**Kick-off: three-screen racing simulator on a six-axis motion platform**

Our dealers want a one-seat racing ride for malls and arcades, where floor space is let by the square metre and passers-by are the customers. We plan 80 a year, built to order.

**Ride**
- One rider of up to 120 kg.
- From mid height, each motion on its own: heave ±150 mm, surge and sway ±130 mm, roll and pitch ±8°, yaw ±10°.
- Heave at 250 mm/s through the middle 200 mm of travel; 0.25 g at the rider's chest.
- Three 48 inch monitors, already chosen: fronts 974 x 729 mm, VESA 200 x 200, M6.

**Site**
- Parked, at most 2.6 x 2.6 m on the floor and 2.2 m high. The rider steps up no more than 550 mm.
- Complete machine under 600 kg. Mall floors may not be drilled, so it stands loose.
- It arrives in parts through a service door with a clear opening of 1,000 x 2,200 mm.
- 220 V single phase, at most 6.2 kW. Indoors, IP20.

**Safety**
- The site puts up a fence with a gate. Opening the gate must stop the ride, and so must the rider or the operator. Only a deliberate reset may start it again.
- The cockpit must not drop if the mains fails.

**Duty**
- 3,000 hours a year for five years. Routine greasing must not need the machine taken apart.

**Our shop**
- We are steel fabricators and machinists. No forging or press dies will be made for this model, and two fitters assemble each machine.

# The design

**What the ride asks of six legs**

I estimate the cockpit with its screens at 240 kg, so 360 kg moves with the rider. Shared by six legs that stand 48° above level when parked, that is 360 x 9.81 / 6 / 0.74 = 0.8 kN each. An off-centre load, acceleration and uneven strokes raise it; I design for 2.4 kN at the worst mix of strokes.

The closed leg measures 1,066 mm between joint centres, 720 across and 787 up. With 300 mm of stroke the cockpit rises √(1,366² − 720²) − 787 = 374 mm, or about 185 each way from the middle. Pitching 10° nose up lowers the rear joints by 1,055 x sin 10° = 183 mm, which uses all of that. So 300 mm covers the 8° with a little over.

**Hanging the rider between the legs**

The usual platform sits on top of its legs. With these legs the upper joints are 993 mm up, so the floor would lie at about 1,050 and the screens would reach 2.54 m. To keep the step under 550 mm, those joints would have to come down to about 500. The same leg would then lie at 16°, and each would carry 2.7 times the load.

I hang the deck below the upper joints instead. Three pairs of arms rise from it to three heads, each of which takes two legs. The floor is 457 mm up and clears the cabinet between the legs. The price is bending in the arms. At mid height a head lifts 1,177 N, 661 mm outside the arms' feet, and the legs' outward push takes back part of that moment. This leaves 1,177 x 367 / 2 = 216 N m in each arm. A 50.8 x 3 tube has a section modulus of 5,085 mm³, so it sees 42 MPa at rest, with 0.73 kN in each leg. The worst 2.4 kN is 3.3 times that, and the arms' stress under it has to be worked out before release. Its foot is notched over the rim and welded to rim, floor, a rib and a gusset.

**A screw leg or a crank**

A crank of 150 mm would need 2,400 x 0.15 = 360 N m, which means a reducer of about 150:1 on every leg. A ball screw gets there without one. With 5 mm lead and 90% efficiency, a 750 W servo motor of 2.4 N m gives 2.7 kN rated, and 8.1 kN at its peak of 7.2 N m. A 10 mm lead would give only 1.36 kN. At 3,000 rpm the leg runs at 250 mm/s.

The motor sits in line, since the hanging deck leaves room for a long leg. Six pillars carry the thrust past it: 8,143 / 6 = 1.36 kN each at peak. Two 7204 angular contact bearings hold the screw. The piston runs in a honed aluminium barrel, whose wall lets magnetic switches see it.

A ball screw runs back under load. Holding 2.4 kN takes 2,400 x 0.005 / 2π = 1.9 N m, so each motor has a 4 N m spring brake.

**Joints that swing 40 degrees**

The legs swing up to 36° at the bottom and 42° at the top, more than ordinary rod ends allow. Each end gets a universal joint with needle cups. The rod isn't keyed: its slight turn in the barrel is the freedom that a leg between two such joints needs.

There are 24 yokes in a machine, 1,920 a year, and their tapered ears suit investment casting in steel, with the seats machined. A forged cross would need a die, so I build it from a milled C45 block and pressed 100Cr6 pins. It then also goes between closed ears by straight moves.

**Standing loose on a mall floor**

Ballast would hold the base down, but the mass limit leaves little for it. I spread the feet, so that the nearest tipping edge lies 515 mm from the middle, and let the motion board cap the ride at 0.3 g. I estimate that the floor's reaction then stays 130 mm inside the feet, with a friction of 0.21. Bare steel feet give only about 0.2 on smooth tile, so the machine could slide on them. Each of the six therefore has a rubber pad glued under it, 74 mm across and 3 thick. I reckon with 0.5 for rubber on dry tile, 2.4 times what the ride asks; before release that grip has to be measured on such a floor.

**Eighty a year from tube and plate**

Base, deck and screen frame are S235 tube, sawn or bent, and laser-cut plate, folded where needed. Neighbouring flanges are drawn with a gap, so that they fold freely, and the welding needs fixtures but no dies. Joint seats are 7.94 plate, tapped M6. Leg bodies are turned from 6061-T6 and anodised.

The screens' frame bolts off in three units. The cockpit, on its side, is then 888 mm across and 1,988 high. Welding the frame on would be simpler, but it wouldn't pass the door.

**Stopping without dropping**

The operator's stop, the rider's stop and the gate switch open a two-channel safety relay. Cutting power at once would drop the brakes on moving screws. The drives therefore slow first, at 0.8 m/s²: 0.31 s and 39 mm from full speed. Contactors open after 0.5 s. If the mains fails, a buffer of 200 J feeds the 24 V side, which draws 173 W, through that ramp. A reset button in series with the contactors' mirror contacts is the only way back.

A switch 45 mm before each end of a stroke slows that leg to a crawl. Rubber buffers stand 3 mm beyond the ends.

**Cables to a moving cockpit**

Ten cables cross from lid to deck in one loop of corrugated conduit, 800 mm long between two split clamps; the worst pose needs about 760. Screen cables go on inside the front arms. Motor and switch cables loop past each lower joint into the corner's neck.

**Bought parts, assembly and service**

Motors, drives, ball screws, bearings, switchgear, computer, screens, seat, wheel and pedals are bought. The fitters equip the base and bolt on six finished legs. The cockpit gets its screens, seat and controls first, then is lowered onto the legs, and the upper yokes are bolted.

With the deck parked, a hole in each barrel lines up with one in the piston, so a grease gun reaches the ball nut. Two screwed doors open the cabinet.

**Check against the brief**

- Rider: thrust met by estimate, 2.4 kN against 2.7 rated; the welds at the arms' feet are to be tested, see below.
- Range: met. Heave ±185 mm, surge and sway ±150, yaw ±12°, pitch 10° nose up, which is the tightest tilt.
- Heave speed: met, 300 mm/s or more in the middle 200 mm.
- 0.25 g: the board allows 0.3; to be tested.
- Monitors: met, with 2.5 mm of adjustment each way.
- Parked size: met, 2,296 x 2,101 x 1,950 mm, plus a few centimetres of cable behind the centre screen. Step: met, 457 mm.
- Mass: met by estimate, 480 kg; the first machine will be weighed.
- Standing loose: to be tested. The ride asks a friction of 0.21, and I estimate 0.5 for the rubber pads on dry tile.
- Door: met, 888 x 1,988 mm for the largest part.
- Shop: no forgings or stampings are made. Two fitters need a hoist to lower the cockpit, about 240 kg with its screens; to be tested on the first machine.
- Power: not assured yet. With all six motors at rated load they take about 5.0 kW and the rest 1.0 kW, which leaves only 0.2 kW. So that their peaks don't add up, the motion board must read each drive's load over CAN, and slow the ride before the six together pass 5.0 kW. That limit isn't in the model yet, and has to be added and tested before release.
- IP20: vents are 6 and 7 mm wide; to be tested with the probe.
- Stops, reset and mains failure: provided; to be tested on every machine.
- Life: at a mean of 1.2 kN the 16.9 kN screw lasts (16.9 / 1.2)³ million turns, or 14,000 km. Five years at a mean of 55 mm/s is 3,000 km, so the screw meets it. Joints, rod bushes, moving cables and welds are to be tested.
- Greasing: met for the ball nuts, with the deck parked. Joints and screw bearings have no nipples; whether their first filling lasts is to be tested. If it doesn't, they need nipples that a gun reaches from outside.

Weak spots, of which I accept all but the first:
- The welds at the arms' feet take alternating bending throughout the ride, and their fatigue life isn't proven. They get inspected during the first machine's endurance run. A broken foot could drop the rider, so nobody rides until measured stresses prove a life of 15,000 hours, with stronger arms if it falls short.
- The arms make the cockpit springy, with an estimated first mode near 4.8 Hz.
- Full leg speed ends at about 7° nose up, where the rear legs reach their slow-down switches.
- The pedals are 70 mm apart, so two shoes don't fit side by side, and the rider sits upright with bent knees.

design.py (build123d, millimetres) builds the pieces and their assembly, and ends with product, the parts list, where each made piece names the folder of its shop programs. Its other words: bodies: what moves as one, the first standing still; joins: how the copies of a body hold; joints: a tree, each at 0 in the pose drawn; loops: pins that close a linkage; couples: gears, screws, belts and cables; cables: drawn only; order: each copy with the way it comes from, and how far; show: about six seconds of the product at work; beside: lies by the product; carries: the load of its use; yearly: how many are made in a year; spec: the ratings, loads, sizes and flows of such a product; drives: what moves each axis; tools: tool points with their payload. Part 1 of 5:

FILE: design.py
"""Three-screen racing simulator on a six-axis motion platform.

The rider looks along +y. A corner, a side and a head each have a frame of their own, with x pointing outward
from the machine's upright axis. A leg's frame has z along the leg from the centre of its lower joint.
"""

import functools
import math

from build123d import *


# Stock
SKIN, SHEET, FLOOR_T, PLATE, RIB_T, SEAT_T = 1.9, 2.66, 3.04, 4.76, 6.35, 7.94
PITCH = {3: 0.5, 4: 0.7, 5: 0.8, 6: 1.0, 8: 1.25, 24: 3.0}
CLEAR = {3: 3.4, 4: 4.5, 5: 5.5, 6: 6.6, 8: 9.0}
DRILL_POINT, JIG_POINT = 140, 118
LEAD_IN = 0.5

# Layout
CORNERS, SIDES = (90, 210, 330), (30, 150, 270)  # the heads hang over the base's long sides
HANDS = (-1, 1)
SIXTHS, TWELFTHS, THIRDS, DIAGONALS = range(0, 360, 60), range(30, 360, 60), (0, 120, 240), (45, 135, 225, 315)

# Base
BASE_SIDE, BASE_CORNER, BASE_Z = 610, 890, 83
RAIL, RAIL_WALL, RAIL_R = 31.75, 2, 3
BASE_TOP = BASE_Z + RAIL + FLOOR_T
BASE_END = BASE_CORNER - PLATE
FOOT_AT = (673, 206)
BOSS_D, FOOT_THREAD = 44.45, 24
OUTER_TIE, INNER_TIE = FOOT_AT[0] - BOSS_D / 2 - RAIL / 2, 330
PAD_D, PAD_H, FOOT_HEX_H, FOOT_H = 78, 18, 16, 110
GRIP_D, GRIP_T = 74, 3  # the rubber under each foot, since bare steel may slide on smooth tile
BLOCK_TOP, BLOCK_FOOT_S, BLOCK_TOP_S, BLOCK_SKEW = 210, 189, 91, 0.5
WAIST_R, TOE_R = 764, 740
LOW_SEAT_R, LOW_SEAT_Z = 827, 168  # middle of a lower joint's flange
SEAT_BEND, HOOD_SKIM = 10, 1  # the hood's lower edges are milled to a root face for their welds

# Cabinet, by its inside
CAB_SIDE, CAB_TOP, WING_R, WING_S = 469, 358, 658, 112
WING_CHAMFER = 66
CAB_BEND, CAB_LIP = 2, 26
LID_SCREWS = [(CAB_SIDE - 15, s) for s in (-200, 200)]
DOOR_WAY, DOOR_Z, DOOR_LAP = (360, 184), 234, 20  # a screwed door in each front wall opens the cabinet with the deck parked and the machine dead
DOOR_SCREWS = [(hand * (DOOR_WAY[0] + DOOR_LAP) / 2, z) for hand in HANDS for z in (-80, 80)]
LID_HOLE, VENT, VENTS = 40, (80, 6), [(x, y) for x in range(-132, 133, 88) for y in range(-78, 79, 12)]  # the vents are in the right door
GROMMET_HOLE, GROMMET_BORE, GROMMET_LIP = 30, 24, 2
LID_GROMMET_BORE, NECK_WAY, LAMP_WAY = 32, (720, 178), (46, 165)  # where cables pass the lid, a neck's flank and a lamp front
LAMP_BAR = (28, 217, 281)  # width, bottom, top
LAMP_HORN = [(54, 217), (78, 217), (78, 287), (22, 336), (54, 276)]
WINDOW_W, WINDOW_Z, WINDOW_T = 176, (208, 344), 3
LAMP_BOARD, LAMP_BOARD_Z, LAMP_SCREWS = (160, 150), 260, [(-45, -66), (45, -66)]
BOARD_T, STANDOFF_L, STANDOFF_D = 1.6, 16, 4.2
CLINCH_HOLE = 6.4
INLET_AT, CONTROL_AT = (238, 280), (238, 215)  # mains and the lead of the operator's box, on the right front wall
BUTTON_D, BUTTON_HOLE, INLET_D, INLET_HOLE = 22, 22.3, 25, 25.3
KEY_NOTCH = (3.2, 13)  # of a 22 mm mounting, IEC 60947-5-1: width, and reach from the middle
ROUND_SOCKETS = {12: (16, 1.5, 15, 19, 4), 8: (10, 0.75, 12, 12, 3)}  # IEC 61076-2, M12 and M8: thread in the panel, its pitch and length, hexagon, its height
ROUND_PLUGS = {12: (20, 55, 8.5), 8: (10, 36, 6.5)}  # diameter, length, and the length of the thread
SOCKET_HOLE, SOCKET_NUT_H = 16.2, 2.8

# The operator's box, with stop, reset, isolator and breaker. In use it hangs outside the fence, 1100 above the floor and 2500 or more from the machine's middle,
# on leads of 6 m, and its gate switch is screwed to the fence. Both are drawn lying in front of the machine, as delivered, with their leads cut short
BOX_AT, BOX_SIZE, BOX_WALL = (440, 1000), (360, 180, 90), 3
STOP_X, RESET_X, ISOLATOR_AT, BOX_ENTRY_Z = -135, -75, (45, 45), 45
BOX_RAIL_AT, BOX_RAIL_L, BOX_RAIL_SCREWS, BOX_BOSS = (45, -35, 16), 80, (-28, 28), (12, 4.4)  # a boss under each screw: outside and hole
BOX_UNITS = {"Breaker": -10, "Box terminal": 20}  # along that rail
GATE_AT, GATE_SIZE, GATE_HOLES = (50, 1000), (88, 25, 13), 78
RESET_D, RESET_TRAVEL = 22.5, 4

# Electrical gear
BRACKET_R, BRACKET_W, BRACKET_H, BRACKET_FOOT = 235, 170, 205, 45
BRACKET_SCREWS = [(BRACKET_R - 27, s) for s in (-60, 60)]
DRIVE_SIZE, DRIVE_S, DRIVE_Z, DRIVE_SCREWS = (173, 55, 168), 42, 225, (-78, 78)
FAN_R, FAN_SCREW = 535, (5.5, 13)
FAN_SLOTS, FAN_SLOT_W = range(-48, 49, 12), 7
COMPUTER_R, COMPUTER_SIZE, COMPUTER_SCREWS = 320, (230, 296, 100), [(x, y) for x in (-95, 15) for y in (-160, 160)]
BOARD_R, BOARD_SIZE, BOARD_SCREWS = 150, (110, 170), [(x, y) for x in (-49, 49) for y in (-79, 79)]
DIN_L, DIN_SCREWS, DIN_GAP = 440, (-182, 182), 1
DIN_W, DIN_H, DIN_BACK, DIN_HOLE = 35, 7.5, 27, 6.2  # top-hat rail, EN 60715
DIN_NOSE = 45  # of a unit's front, DIN 43880
SWITCHGEAR = {  # width, length, height, poles; each pole has a clamp on either side
    "Breaker": (36, 86, 76, 2), "Box terminal": (16.4, 66, 52, 2), "Earth terminals": (82, 66, 52, 10), "Terminals": (33, 66, 52, 4), "Supply fuse": (17.5, 80, 62, 1),
    "Drive fuses": (105, 80, 62, 6), "Stop terminals": (10.4, 66, 52, 2), "Mains filter": (50, 110, 80, 3), "Contactor": (45, 85, 98, 5), "Safety relay": (45, 100, 118, 7),
    "Buffer module": (64, 124, 102, 2), "Control terminals": (42, 66, 52, 8),
}
DIN_RAILS = {  # by their distance from the middle: what stands on each, from the inlet's end
    400: ["Earth terminals", "Terminals", "Terminals", "Supply fuse", "Terminals", "Drive fuses", "Terminals", "Stop terminals"],
    280: ["Mains filter", "Contactor", "Contactor", "Safety relay", "Buffer module", *["Control terminals"] * 4],
}
EARTH_AT, DECK_EARTH_AT, LUG_T, WASHER_T = (432, 245), (60, -55), 1, 1.2
CONDUIT_D, LOOP_R, LOOP_AT = 34.5, 120, (-40, -127)  # the cables cross to the deck in a loop of corrugated conduit NW 29: its bend, and the middle of that
# A split clamp on two screws grips each end of the conduit: its bore is 0.5 tight, and its ribs lie in the corrugations. Behind them a rubber insert grips each cable
HOLDER_D, HOLDER_W, HOLDER_H, HOLDER_BORE, HOLDER_EAR, HOLDER_EAR_T = 42, 48, 23, 34, 29, 4
HOLDER_RIB, HOLDER_RIBS = (33, 1.5), (-20, -14, -8, -2)  # bore and width, places
INSERT_L, INSERT_PRESS, LOOP_CABLE_R = 14, 0.4, 10.5
LOOP_CABLES = {  # diameter, and angle round the rider's stop lead
    "mains 1": (7, 170), "mains 2": (7, 50), "mains 3": (7, 290), "video 1": (6, 130), "video 2": (6, 250), "video 3": (6, 10),
    "wheel usb": (4, 210), "wheel feed": (4, 90), "earth": (4, 330), "stop": (5, None),
}
LID_HOLDER_AT, DECK_HOLDER_AT, HOLDER_REACH = (LOOP_AT[0] + LOOP_R, 77), (LOOP_AT[0] - LOOP_R, 140), 62  # the cables run straight that far from a clamp's middle
LID_WAY = (LID_HOLDER_AT[0], LID_HOLDER_AT[1] + HOLDER_REACH)
CLIP_PLATE = (80, 70)  # on the left tie, for the deck's clamp
PLUGS, PLUG_IN, PLUG_GRIP = {"Signal": (12, 8), "Video": (14, 5), "USB": (12, 4.5), "Mains": (23, 16)}, 9, 20  # RJ45, HDMI, USB-A, IEC 60320 C13
PLUG_PRESS = 0.06
STRIP_AT, STRIP_SIZE = (-12, -12), (14, 16, 100)  # a drive's terminals
STRIP_WAYS = {"live": 32, "switched neutral": 24, "earth": 16, "24 V": 4, "0 V": -4, "brake": -12, "run": -20, "motor": -50}
DRIVE_SOCKET_S, DRIVE_SOCKET_Z = 12, {"encoder": -45, "switches": -5, "bus in": 25, "bus out": 48}
COMPUTER_SOCKETS = [("Video", -90), ("Video", -60), ("Video", -30), ("USB", 5), ("USB", 35), ("Mains", 80)]
COMPUTER_SOCKET_Z = 60
# Terminals of the motion board, on its edges
BOARD_PORTS = {
    **{f"{load} {k + 1}": (47 * hand, 10 - 20 * k) for hand, load in zip(HANDS, ("fan", "lamp")) for k in range(3)},
    "supply": (-20, -77), "stop": (20, -77), "bus": (-15, 77), "usb": (20, 77),
}
LAMP_PORT = (0, -66)

# Axial fan
FAN_S = 120  # side of the square frame
FAN_T = 25  # depth of the frame
FAN_P = 105  # pitch of the four screw holes
FAN_HOLE = 4.3  # screw hole
FAN_FL = 4  # thickness of each of the two flanges
FAN_BORE = 115.6  # air duct's inner diameter
FAN_HUB = 42  # rotor hub's diameter
FAN_BLADES = 7  # blades
FAN_ARMS = 4  # struts that hold the motor
FAN_ARM = 3.4  # depth of the struts
FAN_WIRE = 1.5  # lead's outer diameter

# Enclosed power supply
SUPPLY_L = 215  # length
SUPPLY_W = 115  # width
SUPPLY_H = 30  # height
SUPPLY_HOLES = [[-75.0, -25.0], [-75.0, 25.0], [75.0, -25.0], [75.0, 25.0]]  # threaded holes in the base, x and y
SUPPLY_THREAD = 4  # their thread
SUPPLY_SCREW_IN = 4  # how deep a screw may enter the base
SUPPLY_ENDS = 9  # screw terminals
SUPPLY_PITCH = 9.5  # terminals, centre to centre
SUPPLY_STEP = 17  # length of the terminals' end
SUPPLY_VENTS = 12  # ventilation slots
SUPPLY_VENT_X = -8.5  # their middle

# Emergency stop button
STOP_D = 22  # threaded body in the hole
STOP_COLLAR = 29.5  # collar diameter
STOP_COLLAR_H = 11  # collar height
STOP_HEAD = 40  # mushroom head diameter
STOP_HEAD_H = 19  # head height
STOP_RISE = 39  # head's top above the panel
STOP_TRAVEL = 5  # travel to the latch
STOP_PANEL = 2  # panel thickness that it is drawn for
STOP_MAX_PANEL = 5  # thickest panel
STOP_NUT = 29  # fixing ring diameter
STOP_NUT_H = 6  # fixing ring height
STOP_DEEP = 47  # depth behind the panel's front
STOP_BLOCK_W = 10  # width of one contact block
STOP_BLOCK_L = 38  # length of the contact blocks
STOP_BLOCKS = 2  # contact blocks side by side
STOP_SCREW = 5.5  # head of a terminal screw, turned from behind

# Universal joint
YOKE_H, YOKE_D, YOKE_NECK, YOKE_FLARE, YOKE_FILLET = 56, 75, 60, 30, 2
YOKE_FLANGE_D, YOKE_FLANGE_T, YOKE_PCD = 98, 8, 86
PILOT_D, PILOT_H, PILOT_PLAY, PILOT_HOLE, PILOT_SLOT = 40, 2.5, 0.05, 40.3, 3.5
EAR_R, EAR_ROOT, EAR_GAP, THROAT_Z, THROAT_R = 17, 23, 44, 13, 12  # two yokes clear each other at any mix of the six strokes
CUP_D, CUP_L, CUP_BORE, CUP_WALL = 24, 12, 18, 1  # needle cup BK1812
CUP_DEPTH = 9.3  # the least room inside it that ISO 3245 allows a maker
CUP_SEAT = CUP_D - 0.03
CLIP_D, CLIP_T, CLIP_SLOT = 25.2, 1.2, 1.3  # circlip DIN 472, 24 x 1.2
CROSS_W, CROSS_T, CROSS_CORNER = 37.7, 26, 5
CROSS_BORE = CUP_BORE - 0.03
THRUST_D, THRUST_T = 32, 1.5  # a washer on each pin takes the side thrust, and keeps grease in the cup and dust out
THRUST_PLAY = 0.2  # at each washer, for its bond line and its running play
EAR_FACE, PAD_SLOPE = CROSS_W / 2 + THRUST_T + THRUST_PLAY, 0.8
CUP_AT = EAR_FACE + 0.2
EAR_MOUTH, EAR_LEAD_IN = 35, 30  # where the lead-in of a cup's seat begins, and its angle
PIN_REACH = CUP_AT + CUP_DEPTH - THRUST_PLAY - 0.25  # the pins' ends stay clear of the floor of any such cup, with the cross hard over
EAR_CLOCK = 24  # of the ears on a leg, from level

# Electric cylinder; stations along the leg
STROKE = (0, 300)  # parked at its lower end; a buffer stands 3 beyond each end
SLOW_DOWN = 45  # a switch this far inside each end brings the leg down to a crawl, which takes 39 from full speed
FOOT_FLANGE_D, FOOT_FLANGE_T = 138, 20
PILLAR_D, PILLAR_L, PILLAR_R, PILLAR_STUD, PILLAR_TAP = 11.112, 190, 59, 12, 15
TOMMY_D, TOMMY_Z, PILLAR_RELIEF = 4, 30, (6, 2.5)
CAP_BORE_D, CAP_BORE_H = 11, 7
MOUNT_Z = YOKE_H + FOOT_FLANGE_T + PILLAR_L
MOTOR_D, MOTOR_L, MOTOR_PILOT, MOTOR_PCD, SHAFT_D, SHAFT_L = 100, 178, 70, 90, 19, 35  # face of a 750 W servo motor
MOTOR_FLANGE_T, MOTOR_FLUTE = 8, 11  # its flange has plain holes, and a flute runs up its case to each
PLUG_AT, PLUG_SIZE = (44, 9, -68), (18, 16, 26)
MOTOR_WAY, MOTOR_WAY_R, MOTOR_CABLES = 14, 58, (8, 6)  # a slot that lets the encoder's plug through
LEAD_WAY_D, LEAD_WAY_R = 8, 56  # for the switches' leads, which end in an M8 socket in the foot flange
COLLAR_D, COLLAR_H, BODY_D, MOUNT_H = 138, 34, 128, 80
MOUNT_ROOM, MOUNT_ROOM_H, MOUNT_BORE, MOUNT_SPIGOT = 62, 60, 42, 9
MOUNT_SCREW_R, MOUNT_SCREW_SINK = 56.5, 32
PORT_D, PORTS, PORT_Z = 8, (60, 300), 19
COUPLING_D, HUB_L, SPIDER_L, COUPLING_Z = 40, 25, 16, MOUNT_Z + 10
HOUSING_Z, HOUSING_H = MOUNT_Z + MOUNT_H, 46
BEARING_BORE, BEARING_D, BEARING_W = 20, 47, 14  # angular contact bearing 7204
BEARING_Z = HOUSING_Z + MOUNT_SPIGOT
LOCK_NUT_D, LOCK_NUT_H, LOCK_NUT_SLOT = 32, 9.6, (4, 2)
SHIM_BORE, SHIM_T, SHIM_NIP = 37, 0.5, 0.03  # DIN 988; it is picked for each pair of bearings to give this nip
MOUNT_TOP = MOUNT_H + MOUNT_SPIGOT - SHIM_T + SHIM_NIP
LIP_D, LIP_H, SCREW_WAY, HOUSING_SPIGOT = 41, 3, 27, 8
BREATHER_D, BREATHER_R, BREATHER_Z = 4, 29, 32
FILTER_D, FILTER_L, FILTER_SINK = 9, 12, 3  # a plug of foam in each breather
TIE_D, TIE_THREAD, TIE_R, TIE_THREAD_L, TIE_OUT = 7.938, 8, 52.5, 42, 22
TIE_NUT_BORE, TIE_NUT_SINK = 20, 16
BARREL_Z, BARREL_D, BARREL_WALL, BARREL_L = HOUSING_Z + HOUSING_H, 88.9, 3.175, 468
BARREL_BORE = BARREL_D - 2 * BARREL_WALL  # honed to H8
SPIGOT_D = BARREL_BORE - 0.1
DOWEL_D, DOWEL_L, DOWEL_OUT, DOWEL_SEAT, DOWEL_HOLE_L = 3, 10, 4, 2.98, 9  # a pin in the housing clocks the barrel
DOWEL_AT, BARREL_NOTCH = (-43.3, 0), (3.969, 3)  # the notch for that pin: its width, and the middle of its round end
GLAND_SPIGOT, GLAND_T, GLAND_STEP, GLAND_NOSE = 16, 16, (72, 6), (56, 11)
GLAND_Z, GLAND_H = BARREL_Z + BARREL_L - GLAND_SPIGOT, GLAND_SPIGOT + GLAND_T + GLAND_STEP[1] + GLAND_NOSE[1]
GLAND_PORTS, GLAND_SEAM = (120, 240), (13, 0.8, 0.5)  # the seam round its flange: height, width, depth
TIE_Z = HOUSING_Z + 6
TIE_L = BARREL_Z + BARREL_L + GLAND_T + TIE_OUT - TIE_Z
BUSH_D, BUSH_L, BUSH_PRESS, WIPER_D, WIPER_H, WIPER_PRESS = 48, 40, 0.05, 46, 6, 0.3
BUSH_BORE = 38.04  # once pressed in, which leaves 0.06 on the plated rod
BUFFER_D, BUFFER_BORE, BUFFER_T = 80, 60, 10
PISTON_Z, PISTON_D, PISTON_L, SKIRT_D, SKIRT_H = 413, 81.5, 118, 64, 19
BYPASS_D, BYPASS_R = 9, 27  # the air goes through the piston, so that the leg breathes only what the rod displaces
RING_Z, RING_W, RING_T, RING_PLAY = 55, 15, 1.5, 0.15
MAGNET_Z, MAGNET_W, MAGNET_T, MAGNET_FLOOR, SWITCH_TURN = 38, 8, 3, 75, 150
SCREW_D, SCREW_LEAD, SCREW_L, SCREW_THREAD, SCREW_END_D, SCREW_END_L = 25, 5, 434, 12, 17, 26
SCREW_Z = BEARING_Z + 2 * BEARING_W
JOURNAL_L, SCREW_RELIEF = 2 * BEARING_W - 2, (18.4, 2.5)  # shorter than any pair of bearings, so that the lock nut clamps them with thread to spare
NUT_D, NUT_L, NUT_FLANGE, NUT_FLANGE_T, NUT_FLAT, NUT_PCD = 40, 51, 62, 12, 48, 51  # ball nut, DIN 69051
NUT_HOLES = (0, 45, 135, 180, 225, 315)
NUT_Z = PISTON_Z + SKIRT_H - NUT_FLANGE_T
NUT_PORT, NIPPLE_L, NIPPLE_HEX = 22.5, 6, (7, 3)  # the nut's M6 grease port, between two of its screws, and the flush nipple in it
GREASE_D, GREASE_TURN = 13, 240  # with the deck parked, the gun reaches that nipple through a hole in barrel and piston
NUT_TURN, GREASE_Z = GREASE_TURN - NUT_PORT, NUT_Z + NUT_FLANGE_T / 2
GUIDE_D, GUIDE_L, GUIDE_RECESS = 28.1, 17, 2  # it runs in the grease that the screw throws on the rod's bore
ROD_D, ROD_PLAY, ROD_STOCK, ROD_BORE, ROD_THREAD, ROD_PITCH, ROD_THREAD_L = 38, 0.06, 38.1, 28.575, 36, 1.5, 22
ROD_Z = PISTON_Z + PISTON_L - ROD_THREAD_L
ROD_HUB_D, ROD_HUB_H, ROD_FLANGE_T, ROD_BLEND, ROD_RECESS = 48, 14, 9, 3, 3.5
# The rod's flange has no shoulder to stop on. With a setting pin through both grease holes it is turned until the two yokes' ears are in line, and a ring locks it there
ROD_NUT_H, ROD_NUT_HOLE, ROD_NUT_HOLES = 9, (4, 3), (90, 270)  # the holes take a pin spanner: diameter and depth, angles
ROD_TOP_THREAD_L, ROD_THREAD_SPARE = 30, 2
SET_SCREW_IN, SET_SCREW_TURN = 12, 180  # it locks the rod in the piston against the screw's torque

# Deck, by the middle of its rim tubes
TUBE, TUBE_WALL = 50.8, 3
DECK_Z, DECK_R, DECK_S, DECK_NOSE = 431, 420, 313, 700
FLOOR_INSET = 10
FLOOR_Z = DECK_Z + math.sqrt((TUBE / 2) ** 2 - FLOOR_INSET**2)
FLOOR_TOP = FLOOR_Z + SHEET
RIB_H, RIB_HOLE, RIB_HOLE_R = 44, 28, 240
GUSSET_L, GUSSET_TIP = 130, (50, 15)  # beside the foot of each arm, opposite the rib
DECK_TIE, DECK_TIE_R = 38.1, 150
STRAP_Y, STRAP_T = (590, 651), 9.53  # under the floor, behind the wheel posts
REACH_HOLE = 22  # for the key on the seat's screws, and for the leads of wheel and pedals

# Arms and heads
ARM_FOOT, ARM_SLOPE, ARM_BEND, ARM_START = (379, 238), 56, 200, -10
HEAD_Z, HEAD_S, HEAD_IN, HEAD_OUT = 1110, 172, 952, 1211
HEAD_FRONT, HEAD_BACK = HEAD_IN + PLATE, HEAD_OUT - SKIN - SHEET
KEEL_Z, KEEL_S, KEEL_SKEW, KEEL_SLOPE = 987, 99, 0.26, 46.5
UP_SEAT_R, UP_SEAT_Z = 1066, 1031  # middle of an upper joint's flange
CREST_S, CREST_EDGE, VALLEY_S, VALLEY_DEPTH = 103, 170, 63, 24
CREST_Z = HEAD_Z + TUBE / 2
CREST_T = PLATE  # a head's top is plate, since a screen post stands on it
CREST_TOP = CREST_Z + CREST_T
CAP_EDGE = [(79, 1092), (148, 1129), (168, 1129)]
PANEL_Z = (533, 1000)
ARM_HOLE, ARM_HOLE_R = 36, 1071
HAND_HOLE, HAND_HOLE_R = 80, 1140  # under a head, to thread the cables and to drain it before coating

# Screens
SCREEN_W, SCREEN_H, SCREEN_Y, SCREEN_Z, SCREEN_TURN, SCREEN_GAP = 974, 729, 696, 1585, 50.5, 11
SCREEN_T, BEZEL, GLASS_ROOM = 18, 13, 1.5
STRIP_T, STRIP_Z = 10, (1243, 1878)  # keeps the light out between two screens
SCREEN_BACK, SCREEN_DEPTH, VESA = (560, 570), 112, 200  # VESA 200 x 200, M6
CARRIER_W, CARRIER_H, CARRIER_LIP, CARRIER_RIM = 640, 600, 65, 18
VESA_HOLE, VESA_DEPTH, VESA_SCREW, VESA_WASHER = 11, 13, 16, (18, 1.6)  # wide holes under large captive washers let each screen be set 2.5 either way
CARRIER_BAR, LIGHT_WALL = 25.4, 1.6
POST, POST_AT, POST_TOP = 57.15, (986, 137), 1640
BEAM_T, BEAM_H, BEAM_END = 28.575, 57.15, 250
BEAM_DEPTH = SCREEN_DEPTH + SHEET + BEAM_T / 2
STAY_D, STAY_L = 25.4, 140
STAY_WALL = TUBE_WALL
# The screens' frame comes off the cockpit in three units, so that everything passes a door. Shims under its screws take out the pull of the welds
STUB, STUB_WALL, STUB_L, POST_SCREW_Z = 50.8, 4.76, 120, (20, 100)  # each post slides over a stub on its head
STUB_PLAY = (POST - STUB) / 2 - RAIL_WALL
BEAM_FLANGE, BEAM_BOLTS = (44, 118), [(0, hand * 43) for hand in HANDS]  # on each mitre of the beams
STAY_LUG, STAY_SCREW_AT = (28, 36), (26, 705)  # on each side of the stay's foot

# Controls and seat
SHELF_Z, SHELF = 992, [(40, 740), (150, 570), (150, 440)]
WHEEL_POST_D, WHEEL_POST_AT, WHEEL_POST_BEND, WHEEL_POST_REACH = 38.1, (64, 670), 60, 130
POST_WAY_D, POST_WAY_Y = 18, 664
WHEEL_AT, WHEEL_TILT, WHEEL_D, WHEEL_GRIP = (0, 383, 1120), 15, 230, 23
WHEEL_SCREWS = [(x, 475) for x in (-62, 62)]
WHEEL_PANEL = [(462, 1022), (552, 1022), (574, 1097), (468, 1097)]  # sunk in each flank of its base: y, z
WHEEL_KNOB_AT, WHEEL_KNOB, WHEEL_BUTTONS = (88, 482), (20, 30), ((44, 31, 24), (44, -52, 28))  # buttons: radius, angle, diameter
RIDER_STOP_AT, CONSOLE = (250, -60), (56, 70, 200)  # on a console of its own beside the rider's right thigh, open to the palm from above
PEDAL_Y, PEDAL_S, PEDAL_PIVOT, PEDAL_TRAVEL = 485, 35, (-19, 14), 15
PEDAL_PAD, PEDAL_PAD_AT = (38, 6, 76), (0, -8, 53)  # its edge lies 51 from the middle of the other pad, clear of a shoe there
PEDAL_FOOT, PEDAL_TOP, PEDAL_FLANK = [(80, -95), (120, -35), (120, 20), (100, 85)], [(-95, 14), (55, 36), (85, 0)], 30  # its base: half the outline, the top from heel to toe, the flanks' lean
PEDAL_SEAMS, SEAM = (-35, 20), (3, 1.5)  # a seam in a moulded case: width and depth
PEDAL_SCREWS = [(x, y) for x in (-70, 70) for y in (-55, 55)]
PLINTH_S, PLINTH_Y, PLINTH_H = 177, (-360, -45), 83
SEAT_Z = FLOOR_TOP + PLINTH_H + FLOOR_T
SEAT_SCREWS = [(x, y) for x in (-150, 150) for y in (-325, -80)]
RUNNER_H, SLIDE_T, SEAT_TRAVEL = 32, 10, 180  # the seat is drawn at the back of its travel
BELT_AT, BELT_BOLT, BELT_PLATE, BUCKLE_LEAN = (-385, 615), (11.11, 1.27, 20), 4, 30  # a lap belt, drawn wound in, on two 7/16-20 UNF anchors in the seat's frame
# Cushion: y, half width, top of its bolsters, top of its middle
CUSHION = [(-385, 165, 645, 640), (-330, 180, 660, 640), (-255, 188, 673, 642), (-180, 190, 682, 646), (-110, 188, 680, 652), (-55, 182, 668, 654), (-28, 170, 645, 640), (-20, 150, 622, 620)]
# Backrest: z, y of its back, half width there, half width over the bolsters, y of their tips, y of the padding between
BACKREST = [
    (590, -402, 140, 165, -352, -338), (635, -414, 146, 182, -345, -346), (685, -427, 150, 197, -330, -358), (740, -443, 150, 203, -312, -375),
    (800, -461, 150, 203, -330, -393), (850, -475, 149, 200, -368, -408), (900, -489, 147, 197, -410, -424), (950, -503, 145, 196, -434, -440),
    (1000, -516, 143, 203, -428, -455), (1045, -529, 140, 201, -440, -468), (1070, -535, 131, 172, -468, -475), (1095, -542, 120, 140, -490, -483),
    (1130, -551, 110, 127, -503, -496), (1165, -561, 93, 106, -515, -510), (1186, -566, 76, 88, -524, -520), (1199, -567, 60, 70, -531, -528),
    (1206, -565, 42, 49, -540, -537),
]
RECLINER_IN, RECLINER_OUT, RECLINER_BAR = 140, 200, 194
RECLINER = [  # cheek, bar, and the cover of the bar's foot
    ([(-300, 590), (-420, 590), (-420, 645), (-385, 680), (-355, 655), (-315, 625)], RECLINER_OUT), ([(-385, 660), (-413, 652), (-463, 812), (-437, 820)], RECLINER_BAR),
    ([(-380, 668), (-415, 657), (-429, 696), (-396, 706)], RECLINER_OUT - 2),
]
RECLINER_BOLT, BOLSTER_SEAM = (-445, 801, 16), (927, 3, 2)  # y, z, diameter; z, width, depth
HARNESS_SLOT, HARNESS_BEZEL = [(36, 1020), (100, 1020), (72, 1086), (36, 1086)], 8

LOW = (Align.CENTER, Align.CENTER, Align.MIN)
HIGH = (Align.CENTER, Align.CENTER, Align.MAX)
X, Y, Z = Vector(1, 0, 0), Vector(0, 1, 0), Vector(0, 0, 1)


def sin(degrees):
    return math.sin(math.radians(degrees))


def cos(degrees):
    return math.cos(math.radians(degrees))


def tan(degrees):
    return math.tan(math.radians(degrees))


def spun(point, degrees):
    return Vector(point).rotate(Axis.Z, degrees)


def ring(radius, angles, z=0):
    return [(radius * cos(a), radius * sin(a), z) for a in angles]


def flat(points):
    return [tuple(p)[:2] for p in points]


def both_sides(half):
    """An outline from its right half."""
    return [*half, *[(-a, b) for a, b in reversed(half)]]


def face_at(point, outward):
    return Plane(point, z_dir=outward).location


def radial(radius, angles, z):
    return [face_at(p, (p[0], p[1], 0)) for p in ring(radius, angles, z)]


def from_below(points):
    return [Pos(p) * Rot(180, 0, 0) for p in points]


def on_plane(origin, normal, x=None, y=None, z=None):
    """The point of a plane that has the two given coordinates."""
    free = (x, y, z).index(None)
    point = Vector(*[v or 0 for v in (x, y, z)])
    return point + (X, Y, Z)[free] * ((Vector(origin) - point).dot(normal) / tuple(normal)[free])


# Geometry of the platform. hand is the side of its corner on which a leg stands.
def block_face(hand):
    """A point and the outward normal of a corner's sloped face."""
    rise = (BLOCK_FOOT_S - BLOCK_TOP_S) / (BLOCK_TOP - BASE_TOP)
    return Vector(BASE_CORNER, hand * BLOCK_FOOT_S, BASE_TOP), Vector(-BLOCK_SKEW, hand, rise).normalized()


def keel_face(hand):
    """A point and the outward normal of a head's sloped face."""
    return Vector(HEAD_OUT, hand * KEEL_S, KEEL_Z), Vector(-KEEL_SKEW, hand, -1 / tan(KEEL_SLOPE)).normalized()


@functools.cache
def leg_planes(hand):
    """In its corner's frame: the leg, and the faces of its four yokes from the base up."""
    low_out, up_out = block_face(hand)[1], spun(keel_face(-hand)[1], 60 * hand)
    low_seat = on_plane(*block_face(hand), x=LOW_SEAT_R, z=LOW_SEAT_Z)
    up_seat = spun(on_plane(*keel_face(-hand), x=UP_SEAT_R, z=UP_SEAT_Z), 60 * hand)
    low, up = low_seat + low_out * YOKE_H, up_seat + up_out * YOKE_H
    along = (up - low).normalized()
    axis = Axis((0, 0, 0), along)
    ears = Z.cross(along).normalized().rotate(axis, 270 - hand * (90 - EAR_CLOCK))
    yokes = [
        Plane(low_seat, x_dir=low_out.cross(ears), z_dir=low_out),
        Plane(low + along * YOKE_H, x_dir=ears, z_dir=-along),
        Plane(up - along * YOKE_H, x_dir=ears, z_dir=along),
        Plane(up_seat, x_dir=up_out.cross(ears), z_dir=up_out),
    ]
    return Plane(low, x_dir=ears.rotate(axis, 30 * hand), z_dir=along), yokes


def block_seat(hand):
    return leg_planes(hand)[1][0].location


def keel_seat(hand):
    return Rot(0, 0, 60 * hand) * leg_planes(-hand)[1][3].location


LEG_L = (leg_planes(1)[1][2].origin - leg_planes(1)[0].origin).length + YOKE_H
ROD_FLANGE_Z = LEG_L - YOKE_H - ROD_HUB_H - ROD_FLANGE_T
ROD_L = round(ROD_FLANGE_Z - ROD_NUT_H - ROD_THREAD_SPARE + ROD_TOP_THREAD_L - ROD_Z, 2)
YOKE_SCREWS = ring(YOKE_PCD / 2, TWELFTHS)


def arm_path(hand):
    """In its head's frame: an arm tube's foot, the knee where its two straights would meet, and its end."""
    foot = Vector(ARM_FOOT[0], hand * ARM_FOOT[1], DECK_Z)
    knee = Vector(ARM_FOOT[0] + (HEAD_Z - DECK_Z) / tan(ARM_SLOPE), hand * HEAD_S, HEAD_Z)
    return foot + (knee - foot).normalized() * ARM_START, knee, Vector(HEAD_BACK, hand * HEAD_S, HEAD_Z)


def arm_at(z):
    foot, knee, _ = arm_path(1)
    return foot + (knee - foot) * ((z - foot.Z) / (knee.Z - foot.Z))


ARM_RUN = (arm_path(1)[1] - arm_path(1)[0]).normalized()
ARM_SKEW = math.degrees(math.atan2(-ARM_RUN.Y, ARM_RUN.X))  # by which an arm leans toward its twin, seen from above
ARM_OVAL = (TUBE / 2 / ARM_RUN.Z, TUBE / 2)  # half the length and width of a level cut through it


def screen_frame(hand):
    """The middle of a screen's face, with y pointing to its back. hand: left -1, centre 0, right 1."""
    hinge = Pos(hand * (SCREEN_W + SCREEN_GAP) / 2, SCREEN_Y, SCREEN_Z) * Rot(0, 0, -hand * SCREEN_TURN)
    return hinge * Pos(hand * (SCREEN_W + SCREEN_GAP) / 2, 0, 0)


def post_frame(hand):
    """The foot of a screen post: on the front crest of a head, and flat against the beam."""
    near = (screen_frame(hand).inverse() * Pos(spun((POST_AT[0], hand * POST_AT[1], 0), 90 - 60 * hand))).position
    return screen_frame(hand) * Pos(near.X, BEAM_DEPTH + (BEAM_T + POST) / 2, CREST_TOP - SCREEN_Z)


def post_place(hand):
    """The right post is turned, so that the screws of both face the back and the middle."""
    return post_frame(hand) * Rot(0, 0, 45 * (hand + 1))


def stub_place(hand):
    return post_place(hand) * Pos(STUB_PLAY, STUB_PLAY)


BEAM_HALF = (SCREEN_W + SCREEN_GAP) / 2 + BEAM_DEPTH * tan(SCREEN_TURN / 2)
BEAM_REACH = BEAM_HALF - RIB_T / cos(SCREEN_TURN / 2)  # to the back of a flange
STAY_Y, STAY_Z = SCREEN_Y + BEAM_DEPTH, SHELF_Z + PLATE + STAY_D / 2


# Features that many pieces share
def turned(outline):
    """Revolves an outline of (radius, z) about z."""
    with BuildSketch(Plane.XZ) as section:
        Polygon(*outline, align=None)
    revolve(section.sketch, Axis.Z)


def broken(outline, *corners, by=LEAD_IN):
    """The outline with a chamfer at each corner whose number is given."""
    out = []
    for k, point in enumerate(outline):
        here = Vector(point)
        out += flat(here + (Vector(outline[(k + step) % len(outline)]) - here).normalized() * by for step in (-1, 1)) if k in corners else [point]
    return out


def drilled(d, depth, point=DRILL_POINT):
    """A hole down from each current location; it ends in the drill's point, or flat."""
    tip = depth + (d / 2 / tan(point / 2) if point else 0)
    with BuildPart() as drill:
        turned([(0, 0), (0, -tip), (d / 2, -depth), (d / 2, 0)])
    add(drill.part, mode=Mode.SUBTRACT)


def core(size, pitch=None):
    return round(size - (pitch or PITCH[size]) + 0.01, 1)


def tapped(size, depth):
    """A blind thread, drilled three pitches deeper."""
    drilled(size, depth, point=False)
    drilled(core(size), depth + 3 * PITCH[size])


def cut_back(points, origin, inward, by):
    """What is left of a polygon beyond a line."""
    out = []
    for a, b in zip(points, points[1:] + points[:1]):
        p, q = ((v - origin).dot(inward) - by for v in (a, b))
        out += [a] * (p >= 0) + ([a + (b - a) * (p / (p - q))] if p * q < 0 else [])
    return out


def folded(base, side, flanges, t, radius):
    """A sheet-metal piece from its facets, drawn to sharp corners on one of its surfaces. The metal lies toward side
    of the base. A flange is (number of the facet it hangs on, its points); its first two points lie on the bend."""
    facets = [[Vector(p) for p in points] for points in (base, *[f[1] for f in flanges])]
    normal = (facets[0][1] - facets[0][0]).cross(facets[0][2] - facets[0][0]).normalized()
    normals, bends = [normal if normal.dot(Vector(side)) > 0 else -normal], []
    for k, (parent, points) in enumerate(flanges, 1):
        origin, along = Vector(points[0]), (Vector(points[1]) - Vector(points[0])).normalized()
        middles = [sum(facets[i], Vector()) / len(facets[i]) - origin for i in (parent, k)]
        back, on = ((m - along * m.dot(along)).normalized() for m in middles)
        along, angle = on.cross(back).normalized(), (-back).get_angle(on)
        normals.append(normals[parent].rotate(Axis((0, 0, 0), along), angle))
        arm = -radius if on.dot(normals[parent]) < 0 else radius + t
        setback = abs(arm) * tan(angle / 2)
        facets[parent], facets[k] = cut_back(facets[parent], origin, back, setback), cut_back(facets[k], origin, on, setback)
        bends.append((parent, k, origin, along, back, on, angle, arm, setback))
    solids = [Solid.extrude(Face(Wire.make_polygon(points)), n * t) for points, n in zip(facets, normals)]
    for parent, k, origin, along, back, on, angle, arm, setback in bends:
        spans = [[(p - origin).dot(along) for p in facets[i] if abs((p - origin).dot(way) - setback) < 1e-6] for i, way in ((parent, back), (k, on))]
        a, b = (origin + back * setback + along * v for v in (max(map(min, spans)), min(map(max, spans))))
        edge = Face(Wire.make_polygon([a, b, b + normals[parent] * t, a + normals[parent] * t]))
        solids.append(Solid.revolve(edge, angle, Axis(a + normals[parent] * arm, along)))
    add(solids)


def box_radius(wall):
    return RAIL_R if wall <= RAIL_WALL else 2 * wall


def sawn(size, wall, length, start=0, end=0):
    """A length of tube along x about the origin: round if size is a number, else a box (y, z). The mitres lean with y."""
    reach = (size if isinstance(size, float) else size[0])
    with BuildSketch(Plane.YZ) as section:
        if isinstance(size, float):
            Circle(size / 2)
            Circle(size / 2 - wall, mode=Mode.SUBTRACT)
        else:
            RectangleRounded(*size, box_radius(wall))
            RectangleRounded(size[0] - 2 * wall, size[1] - 2 * wall, box_radius(wall) - wall, mode=Mode.SUBTRACT)
    extrude(section.sketch, amount=length / 2 + reach, both=True)
    split(bisect_by=Plane((-length / 2, 0, 0), z_dir=(1, -tan(start), 0)))
    split(bisect_by=Plane((length / 2, 0, 0), z_dir=(-1, tan(end), 0)))


def bent_tube(points, radius, d, wall):
    """A tube through three points, with one bend."""
    with BuildLine() as path:
        FilletPolyline(*points, radius=radius)
    with BuildSketch(Plane(points[0], z_dir=Vector(points[1]) - Vector(points[0]))) as section:
        Circle(d / 2)
        Circle(d / 2 - wall, mode=Mode.SUBTRACT)
    sweep(section.sketch, path.wire())


# Universal joints
def yoke_fork(stock=0):
    """The two ears, from the flange up, with stock on their thrust pads."""
    top = YOKE_H + EAR_R
    with BuildPart() as fork:
        turned([(0, YOKE_FLANGE_T), (YOKE_NECK / 2, YOKE_FLANGE_T), (YOKE_D / 2, YOKE_FLARE), (YOKE_D / 2, top + 1), (0, top + 1)])
        with BuildSketch(Plane.YZ):  # the ears taper from the neck to the eye
            with Locations((0, YOKE_H)):
                Circle(EAR_R)
            Polygon(*both_sides([(EAR_ROOT, 0), (EAR_ROOT, YOKE_FLANGE_T), (EAR_R, YOKE_H)]), align=None)
        extrude(amount=YOKE_D, both=True, mode=Mode.INTERSECT)
        with BuildSketch(Plane.XZ):
            with Locations((0, THROAT_Z + top / 2)):
                RectangleRounded(EAR_GAP, top, THROAT_R)
        extrude(amount=YOKE_D, both=True, mode=Mode.SUBTRACT)
        with Locations(*radial(EAR_FACE - stock, (0, 180), YOKE_H)):
            Cylinder(THRUST_D / 2, EAR_GAP / 2 - EAR_FACE + stock, align=LOW)
        pad_rims = fork.edges().filter_by(GeomType.CIRCLE).filter_by(lambda edge: math.isclose(edge.radius, THRUST_D / 2))
        chamfer(pad_rims.group_by(lambda edge: abs(edge.arc_center.X))[-1], PAD_SLOPE)
    return fork.part


def fork_root(yoke):
    return [e for e in yoke.edges() if all(abs((e @ u).Z - YOKE_FLANGE_T) < 1e-4 for u in (0, 0.5, 1)) and (e @ 0.5).length < YOKE_D / 2]


def make_yoke():
    pilot = (PILOT_D - PILOT_PLAY) / 2
    with BuildPart() as yoke:
        add(yoke_fork())
        turned(broken([(0, -PILOT_H), (pilot, -PILOT_H), (pilot, 0), (YOKE_FLANGE_D / 2, 0), (YOKE_FLANGE_D / 2, YOKE_FLANGE_T), (0, YOKE_FLANGE_T)], 1, 4))
        fillet(fork_root(yoke), YOKE_FILLET)
        with Locations(*from_below(YOKE_SCREWS)):
            drilled(CLEAR[6], YOKE_FLANGE_T)
        with Locations(Pos(0, 0, YOKE_H) * Rot(0, 90, 0)):
            Cylinder(CUP_SEAT / 2, 2 * YOKE_D, mode=Mode.SUBTRACT)
            with Locations(*[(0, 0, hand * (CUP_AT + CUP_L + CLIP_SLOT / 2)) for hand in HANDS]):
                Cylinder(CLIP_D / 2, CLIP_SLOT, mode=Mode.SUBTRACT)
        with Locations(*radial(EAR_MOUTH, (0, 180), YOKE_H)):
            Cone(CUP_SEAT / 2, CUP_SEAT / 2 + 3 * tan(EAR_LEAD_IN), 3, align=LOW, mode=Mode.SUBTRACT)
    return yoke.part


def make_cross_block():
    with BuildPart() as block:
        with BuildSketch():
            RectangleRounded(CROSS_W, CROSS_W, CROSS_CORNER)
        extrude(amount=CROSS_T / 2, both=True)
        with Locations(*radial(CROSS_W / 2, (0, 90), 0)):
            drilled(CROSS_BORE, CROSS_W, point=False)
        with Locations(*radial(CROSS_W / 2, range(0, 360, 90), 0)):
            Cone(CROSS_BORE / 2, CROSS_BORE / 2 + LEAD_IN, LEAD_IN, align=HIGH, mode=Mode.SUBTRACT)
    return block.part


def cross_pin(length):
    with BuildPart() as pin:
        turned(broken([(0, 0), (CUP_BORE / 2, 0), (CUP_BORE / 2, length), (0, length)], 1, 2))
    return pin.part


def make_long_pin():
    return cross_pin(2 * PIN_REACH)


def make_short_pin():
    """It is pressed in until it meets the long pin."""
    return cross_pin(PIN_REACH - CUP_BORE / 2)


def make_needle_cup():
    """Open toward z = 0; the needles are drawn as one ring."""
    bore = CUP_BORE / 2 + 0.02
    with BuildPart() as cup:
        turned(broken([(bore, 0), (CUP_D / 2, 0), (CUP_D / 2, CUP_L), (0, CUP_L), (0, CUP_L - CUP_WALL), (bore, CUP_L - CUP_WALL)], 1))
    return cup.part


def make_washer(d, bore, thickness):
    with BuildPart() as washer:
        Cylinder(d / 2, thickness, align=LOW)
        Hole(bore / 2)
    return washer.part

def make_circlip():
    band, lug, gap, eye = 2.6, 4.4, 5.2, 2
    with BuildPart() as clip:
        with BuildSketch():
            Circle(CLIP_D / 2)
            with Locations((0, -0.2 * band)):
                Circle(CLIP_D / 2 - 0.8 * band, mode=Mode.SUBTRACT)
            with Locations((0, -CLIP_D / 2)):
                Rectangle(gap + 4 * eye, 2 * lug + 1)
                Rectangle(gap, 4 * lug, mode=Mode.SUBTRACT)
            Circle(CLIP_D / 2, mode=Mode.INTERSECT)
            with Locations(*[(hand * (gap / 2 + eye), lug - eye + 0.9 - CLIP_D / 2) for hand in HANDS]):
                Circle(eye / 2, mode=Mode.SUBTRACT)
        extrude(amount=CLIP_T)
    return clip.part


# Electric cylinders
MOTOR_WAYS, LEAD_WAY = [(MOTOR_WAY_R, hand * PLUG_AT[1], 0) for hand in HANDS], [(-LEAD_WAY_R, 0, 0)]
SWITCH_SOCKET = Pos(-MOTOR_WAY_R, 0, 0) * Rot(180, 0, 0)
MOTOR_SCREWS = ring(MOTOR_PCD / 2, DIAGONALS)


def make_foot_flange():
    with BuildPart() as flange:
        turned(broken([(PILOT_D / 2, 0), (FOOT_FLANGE_D / 2, 0), (FOOT_FLANGE_D / 2, FOOT_FLANGE_T), (PILOT_D / 2, FOOT_FLANGE_T)], 0, 1, 2, 3))
        with Locations(*from_below(ring(YOKE_PCD / 2, SIXTHS))):
            drilled(6, FOOT_FLANGE_T)
        with Locations(*from_below(ring(PILLAR_R, TWELFTHS))):
            drilled(CLEAR[6], FOOT_FLANGE_T)
            drilled(CAP_BORE_D, CAP_BORE_H, point=False)
        with Locations(SWITCH_SOCKET):
            drilled(ROUND_SOCKETS[8][0], FOOT_FLANGE_T)
        with BuildSketch():
            with Locations((MOTOR_WAY_R, 0)):
                SlotCenterToCenter(2 * PLUG_AT[1], MOTOR_WAY, rotation=90)
        extrude(amount=FOOT_FLANGE_T, mode=Mode.SUBTRACT)
    return flange.part


def make_cable_grip():
    """Its head lies on z = 0; the slot squeezes it onto the motor's two cables."""
    with BuildPart() as grip:
        for ends, width, height in ((2 * PLUG_AT[1], MOTOR_WAY + 0.6, -12), (2 * PLUG_AT[1] + 6, MOTOR_WAY, 2)):
            with BuildSketch():
                SlotCenterToCenter(ends, width, rotation=90)
            extrude(amount=height)
        for d, (_, y, _) in zip(MOTOR_CABLES, MOTOR_WAYS):
            with Locations((0, y)):
                Hole(d / 2)
    return grip.part


def make_pillar():
    """Six of them carry the leg's thrust past the motor."""
    top, (neck, relief) = PILLAR_L + PILLAR_STUD, PILLAR_RELIEF
    with BuildPart() as pillar:
        turned(broken([(0, 0), (PILLAR_D / 2, 0), (PILLAR_D / 2, PILLAR_L), (neck / 2, PILLAR_L), (neck / 2, PILLAR_L + relief), (4, PILLAR_L + relief), (4, top), (0, top)], 6, by=1))
        with Locations(*from_below([(0, 0, 0)])):
            tapped(6, PILLAR_TAP)
        with Locations(*radial(PILLAR_D / 2, [0], TOMMY_Z)):
            drilled(TOMMY_D, PILLAR_D)
    return pillar.part


def make_motor_mount():
    """Its spigot clamps the outer rings of the screw's bearings through a shim. It stays on when the motor comes off."""
    spigot, top = (BEARING_D - PILOT_PLAY) / 2, MOUNT_TOP
    outside = [(MOTOR_PILOT / 2, 0), (COLLAR_D / 2, 0), (COLLAR_D / 2, COLLAR_H), (BODY_D / 2, COLLAR_H), (BODY_D / 2, MOUNT_H), (spigot, MOUNT_H), (spigot, top)]
    inside = [(MOUNT_BORE / 2, top), (MOUNT_BORE / 2, MOUNT_ROOM_H), (MOUNT_ROOM / 2, MOUNT_ROOM_H), (MOUNT_ROOM / 2, 4), (MOTOR_PILOT / 2, 4)]
    with BuildPart() as mount:
        turned(broken(outside + inside, 0, 1, 2, 4, 6))
        with Locations(*from_below(ring(PILLAR_R, TWELFTHS))):
            tapped(8, PILLAR_TAP)
        with Locations(*from_below(ring(MOUNT_SCREW_R, THIRDS))):
            drilled(CLEAR[6], MOUNT_H)
            drilled(CAP_BORE_D, MOUNT_SCREW_SINK, point=False)
        with Locations(*from_below(MOTOR_SCREWS)):
            tapped(5, PILLAR_TAP)
        with Locations(*from_below(LEAD_WAY)):
            drilled(LEAD_WAY_D, MOUNT_H)
        with Locations(*radial(COLLAR_D / 2, PORTS, PORT_Z)):  # they air the coupling
            drilled(PORT_D, (COLLAR_D - MOUNT_ROOM) / 2 + 1)
    return mount.part


def make_bearing_housing():
    top, seat = HOUSING_H + HOUSING_SPIGOT, MOUNT_SPIGOT + 2 * BEARING_W
    outside = [(BEARING_D / 2, 0), (BODY_D / 2, 0), (BODY_D / 2, HOUSING_H), (SPIGOT_D / 2, HOUSING_H), (SPIGOT_D / 2, top)]
    inside = [(SCREW_WAY / 2, top), (SCREW_WAY / 2, seat + LIP_H), (LIP_D / 2, seat + LIP_H), (LIP_D / 2, seat), (BEARING_D / 2, seat)]
    with BuildPart() as housing:
        turned(broken(outside + inside, 0, 1, 2, 4))
        with Locations(*from_below(ring(TIE_R, TWELFTHS))):
            drilled(CLEAR[8], HOUSING_H)
            drilled(TIE_NUT_BORE, TIE_NUT_SINK, point=False)
        with Locations(*from_below(ring(MOUNT_SCREW_R, THIRDS))):
            tapped(6, PILLAR_TAP)
        with Locations(*from_below(LEAD_WAY)):
            drilled(LEAD_WAY_D, HOUSING_H)
        with Locations(*radial(BODY_D / 2, PORTS, BREATHER_Z)):  # the room under the piston breathes here
            drilled(PORT_D, BODY_D / 2 - BREATHER_R + BREATHER_D / 2, JIG_POINT)
        with Locations(*ring(BREATHER_R, PORTS, top)):
            drilled(BREATHER_D, top - BREATHER_Z, JIG_POINT)
        with Locations((*DOWEL_AT, HOUSING_H)):
            drilled(DOWEL_SEAT, DOWEL_HOLE_L, JIG_POINT)
    return housing.part


def make_dowel():
    with BuildPart() as dowel:
        turned(broken([(0, 0), (DOWEL_D / 2, 0), (DOWEL_D / 2, DOWEL_L), (0, DOWEL_L)], 1, 2, by=0.3))
    return dowel.part


def make_barrel():
    with BuildPart() as barrel:
        turned(broken([(BARREL_BORE / 2, 0), (BARREL_D / 2, 0), (BARREL_D / 2, BARREL_L), (BARREL_BORE / 2, BARREL_L)], 0, 3, by=1))
        with Locations(*radial(BARREL_D / 2, [GREASE_TURN], GREASE_Z - BARREL_Z)):
            drilled(GREASE_D, BARREL_WALL + 1)
        with BuildSketch(Plane.YZ):
            SlotCenterToCenter(2 * BARREL_NOTCH[1], BARREL_NOTCH[0], rotation=90)
        extrude(amount=-BARREL_D, mode=Mode.SUBTRACT)
    return barrel.part


def make_soft_plug(d, length, head=None):
    """It goes in down z; head is the diameter and height of its flange, if it has one."""
    with BuildPart() as plug:
        turned(broken([(0, 0), (0, -length), (d / 2, -length), (d / 2, 0)], 2))
        if head:
            Cylinder(head[0] / 2, head[1], align=LOW)
    return plug.part


def make_tie_rod():
    with BuildPart() as rod:
        Cylinder(TIE_D / 2, TIE_L, align=LOW)
        with Locations((0, 0, 0), (0, 0, TIE_L - TIE_THREAD_L)):
            Cylinder(TIE_THREAD / 2, TIE_THREAD_L, align=LOW)
        chamfer([rod.edges().filter_by(GeomType.CIRCLE).sort_by(Axis.Z)[k] for k in (0, -1)], LEAD_IN)
    return rod.part


def make_gland():
    flange, step, way = GLAND_SPIGOT + GLAND_T, GLAND_H - GLAND_NOSE[1], ROD_D / 2 + 0.5
    outside = [(BUSH_D / 2, 0), (SPIGOT_D / 2, 0), (SPIGOT_D / 2, GLAND_SPIGOT), (BODY_D / 2, GLAND_SPIGOT), (BODY_D / 2, flange), (GLAND_STEP[0] / 2, flange),
               (GLAND_STEP[0] / 2, step), (GLAND_NOSE[0] / 2, step), (GLAND_NOSE[0] / 2, GLAND_H)]
    inside = [(WIPER_D / 2, GLAND_H), (WIPER_D / 2, GLAND_H - WIPER_H), (way, GLAND_H - WIPER_H), (way, BUSH_L), (BUSH_D / 2, BUSH_L)]
    with BuildPart() as gland:
        turned(broken(outside + inside, 0, 1, 3, 4, 6, 8, 9))
        height, width, depth = GLAND_SEAM
        with BuildSketch(Plane.XY.offset(GLAND_SPIGOT + height)):
            Circle(BODY_D / 2)
            Circle(BODY_D / 2 - depth, mode=Mode.SUBTRACT)
        extrude(amount=width, mode=Mode.SUBTRACT)
        with Locations(*ring(TIE_R, TWELFTHS, flange)):
            drilled(TIE_THREAD, GLAND_T)
        with Locations(*radial(BODY_D / 2, GLAND_PORTS, flange - GLAND_T / 2)):  # the room over the piston breathes here
            drilled(PORT_D, BODY_D / 2 - BREATHER_R, JIG_POINT)
        with Locations(*from_below(ring(BREATHER_R, GLAND_PORTS))):
            drilled(BREATHER_D, flange - GLAND_T / 2, JIG_POINT)
    return gland.part


def make_rod_bush():
    outer = (BUSH_D + BUSH_PRESS) / 2
    with BuildPart() as bush:
        turned(broken([(BUSH_BORE / 2, 0), (outer, 0), (outer, BUSH_L), (BUSH_BORE / 2, BUSH_L)], 0, 1, 2, 3))
    return bush.part


def make_wiper():
    lip, seat = ROD_D / 2 - 0.5, (WIPER_D + WIPER_PRESS) / 2
    with BuildPart() as wiper:
        turned(broken([(ROD_D / 2 + 1.5, 0), (seat, 0), (seat, WIPER_H), (lip, WIPER_H + 1.5), (lip, WIPER_H)], 1))
    return wiper.part


def make_buffer():
    with BuildPart() as buffer:
        Cylinder(BUFFER_D / 2, BUFFER_T, align=LOW)
        Hole(BUFFER_BORE / 2)
    return buffer.part


RING_FLOOR = BARREL_BORE - RING_PLAY - 2 * RING_T
PISTON_BORE_H = PISTON_L - ROD_THREAD_L - 2
PISTON_GROOVES = {"magnet": (MAGNET_FLOOR, MAGNET_Z, MAGNET_Z + MAGNET_W), "wear ring": (RING_FLOOR, RING_Z, RING_Z + RING_W)}
NUT_SCREWS, BYPASSES = [NUT_TURN + turn for turn in NUT_HOLES], [NUT_TURN + 90 * hand for hand in HANDS]  # the air passes the flats of the nut's flange


def make_piston():
    grooves = [p for floor, low, high in PISTON_GROOVES.values() for p in ((PISTON_D / 2, low), (floor / 2, low), (floor / 2, high), (PISTON_D / 2, high))]
    outside = [(SKIRT_D / 2, 0), (PISTON_D / 2, 0), *grooves, (PISTON_D / 2, PISTON_L)]
    inside = [(ROD_THREAD / 2, PISTON_L), (ROD_THREAD / 2, PISTON_BORE_H), (NUT_D / 2, PISTON_BORE_H), (NUT_D / 2, SKIRT_H), (SKIRT_D / 2, SKIRT_H)]
    with BuildPart() as piston:
        turned(broken(outside + inside, 0, 1, 10, 14))
        with Locations(*from_below(ring(NUT_PCD / 2, NUT_SCREWS, SKIRT_H))):
            tapped(6, PILLAR_TAP)
        with Locations(*ring(BYPASS_R, BYPASSES, PISTON_L)):
            drilled(BYPASS_D, PISTON_L - SKIRT_H + 1)
        with Locations(*radial(PISTON_D / 2, [GREASE_TURN], GREASE_Z - PISTON_Z)):
            drilled(GREASE_D, (PISTON_D - SKIRT_D) / 2 + 1, JIG_POINT)
        with Locations(*radial(PISTON_D / 2, [SET_SCREW_TURN], PISTON_L - SET_SCREW_IN)):
            drilled(6, (PISTON_D - ROD_THREAD) / 2 + 1)
    return piston.part


def split_band(floor, thickness, groove):
    with BuildPart() as band:
        Cylinder(floor / 2 + thickness, groove - 0.2, align=LOW)
        Hole(floor / 2)
        Box(BARREL_D, 2, groove, align=(Align.MIN, Align.CENTER, Align.MIN), mode=Mode.SUBTRACT)
    return band.part


def make_wear_ring():
    return split_band(RING_FLOOR, RING_T, RING_W)


def make_magnet():
    """It goes all round the piston, so that the switches find it however the rod is turned."""
    return split_band(MAGNET_FLOOR, MAGNET_T, MAGNET_W)


ROD_RELIEF = (33.8, 3)


def make_rod():
    def end(length):
        (neck, relief), outer = ROD_RELIEF, (ROD_D - ROD_PLAY) / 2
        corners = [(ROD_BORE / 2, 0), (ROD_THREAD / 2, 0), (ROD_THREAD / 2, length - relief), (neck / 2, length - relief), (neck / 2, length), (outer, length)]
        return broken(broken(corners, 1, by=1) + [(outer, ROD_L / 2)], 6, by=0.3)[:-1]

    with BuildPart() as rod:
        turned(end(ROD_THREAD_L) + [(r, ROD_L - z) for r, z in reversed(end(ROD_TOP_THREAD_L))])
    return rod.part


def make_rod_flange():
    top = ROD_HUB_H + ROD_FLANGE_T
    outside = [(ROD_THREAD / 2, 0), (ROD_HUB_D / 2, 0), (ROD_HUB_D / 2, ROD_HUB_H - ROD_BLEND), (ROD_HUB_D / 2 + ROD_BLEND, ROD_HUB_H), (YOKE_FLANGE_D / 2, ROD_HUB_H), (YOKE_FLANGE_D / 2, top)]
    inside = [(PILOT_D / 2, top), (PILOT_D / 2, top - ROD_RECESS), (ROD_THREAD / 2, top - ROD_RECESS)]
    with BuildPart() as flange:
        turned(broken(outside + inside, 1, 4, 5, 6))
        with Locations(*ring(YOKE_PCD / 2, SIXTHS, top)):
            drilled(6, ROD_FLANGE_T)
    return flange.part


def make_rod_nut():
    """It carries on the outline of the flange's hub."""
    with BuildPart() as nut:
        turned(broken([(ROD_THREAD / 2, 0), (ROD_HUB_D / 2, 0), (ROD_HUB_D / 2, ROD_NUT_H), (ROD_THREAD / 2, ROD_NUT_H)], 1, 2))
        with Locations(*radial(ROD_HUB_D / 2, ROD_NUT_HOLES, ROD_NUT_H / 2)):
            drilled(*ROD_NUT_HOLE, JIG_POINT)
    return nut.part


def make_tip_guide():
    """It steadies the screw's free end in the rod's bore."""
    seat = SCREW_D / 2 + 0.05
    with BuildPart() as guide:
        turned(broken([(seat, 0), (GUIDE_D / 2, 0), (GUIDE_D / 2, GUIDE_L), (CLEAR[8] / 2, GUIDE_L), (CLEAR[8] / 2, GUIDE_RECESS), (seat, GUIDE_RECESS)], 2, by=1))
    return guide.part


def make_ball_screw():
    """Its shoulder lies on z = 0; the ball thread is drawn plain."""
    (neck, relief), seat, threaded = SCREW_RELIEF, BEARING_BORE / 2, -2 * BEARING_W - SCREW_THREAD
    end = threaded - SCREW_END_L
    tail = [(0, end), (SCREW_END_D / 2, end), (SCREW_END_D / 2, threaded), (seat, threaded), (seat, -JOURNAL_L - relief), (neck / 2, -JOURNAL_L - relief), (neck / 2, -JOURNAL_L)]
    with BuildPart() as screw:
        turned(broken(tail + [(seat, -JOURNAL_L), (seat, 0), (SCREW_D / 2, 0), (SCREW_D / 2, SCREW_L), (0, SCREW_L)], 1, 3, 7, 10))
        with Locations((0, 0, SCREW_L)):
            tapped(8, PILLAR_TAP)
    return screw.part


NIPPLE_SEAT = radial(NUT_FLANGE / 2, [NUT_PORT], NUT_FLANGE_T / 2)[0]


def make_ball_nut():
    body, bore = (NUT_D - 0.03) / 2, SCREW_D / 2 + 0.2
    with BuildPart() as nut:
        turned(broken([(bore, 0), (NUT_FLANGE / 2, 0), (NUT_FLANGE / 2, NUT_FLANGE_T), (body, NUT_FLANGE_T), (body, NUT_L), (bore, NUT_L)], 4, by=0.8))
        Box(2 * NUT_FLANGE, NUT_FLAT, NUT_L, align=LOW, mode=Mode.INTERSECT)
        with Locations(*ring(NUT_PCD / 2, NUT_HOLES, NUT_FLANGE_T)):
            drilled(CLEAR[6], NUT_FLANGE_T)
        with Locations(NIPPLE_SEAT):
            drilled(6, NIPPLE_L + 2, point=False)
            drilled(3, (NUT_FLANGE - SCREW_D) / 2, point=False)
    return nut.part


def make_grease_nipple():
    """DIN 3405 A: the gun's point is pressed into its funnel."""
    flats, height = NIPPLE_HEX
    with BuildPart() as nipple:
        add(make_nut(6, flats, height))
        turned(broken([(1, -NIPPLE_L), (3, -NIPPLE_L), (3, height), (2.5, height), (1, height - 1.5)], 1))
    return nipple.part
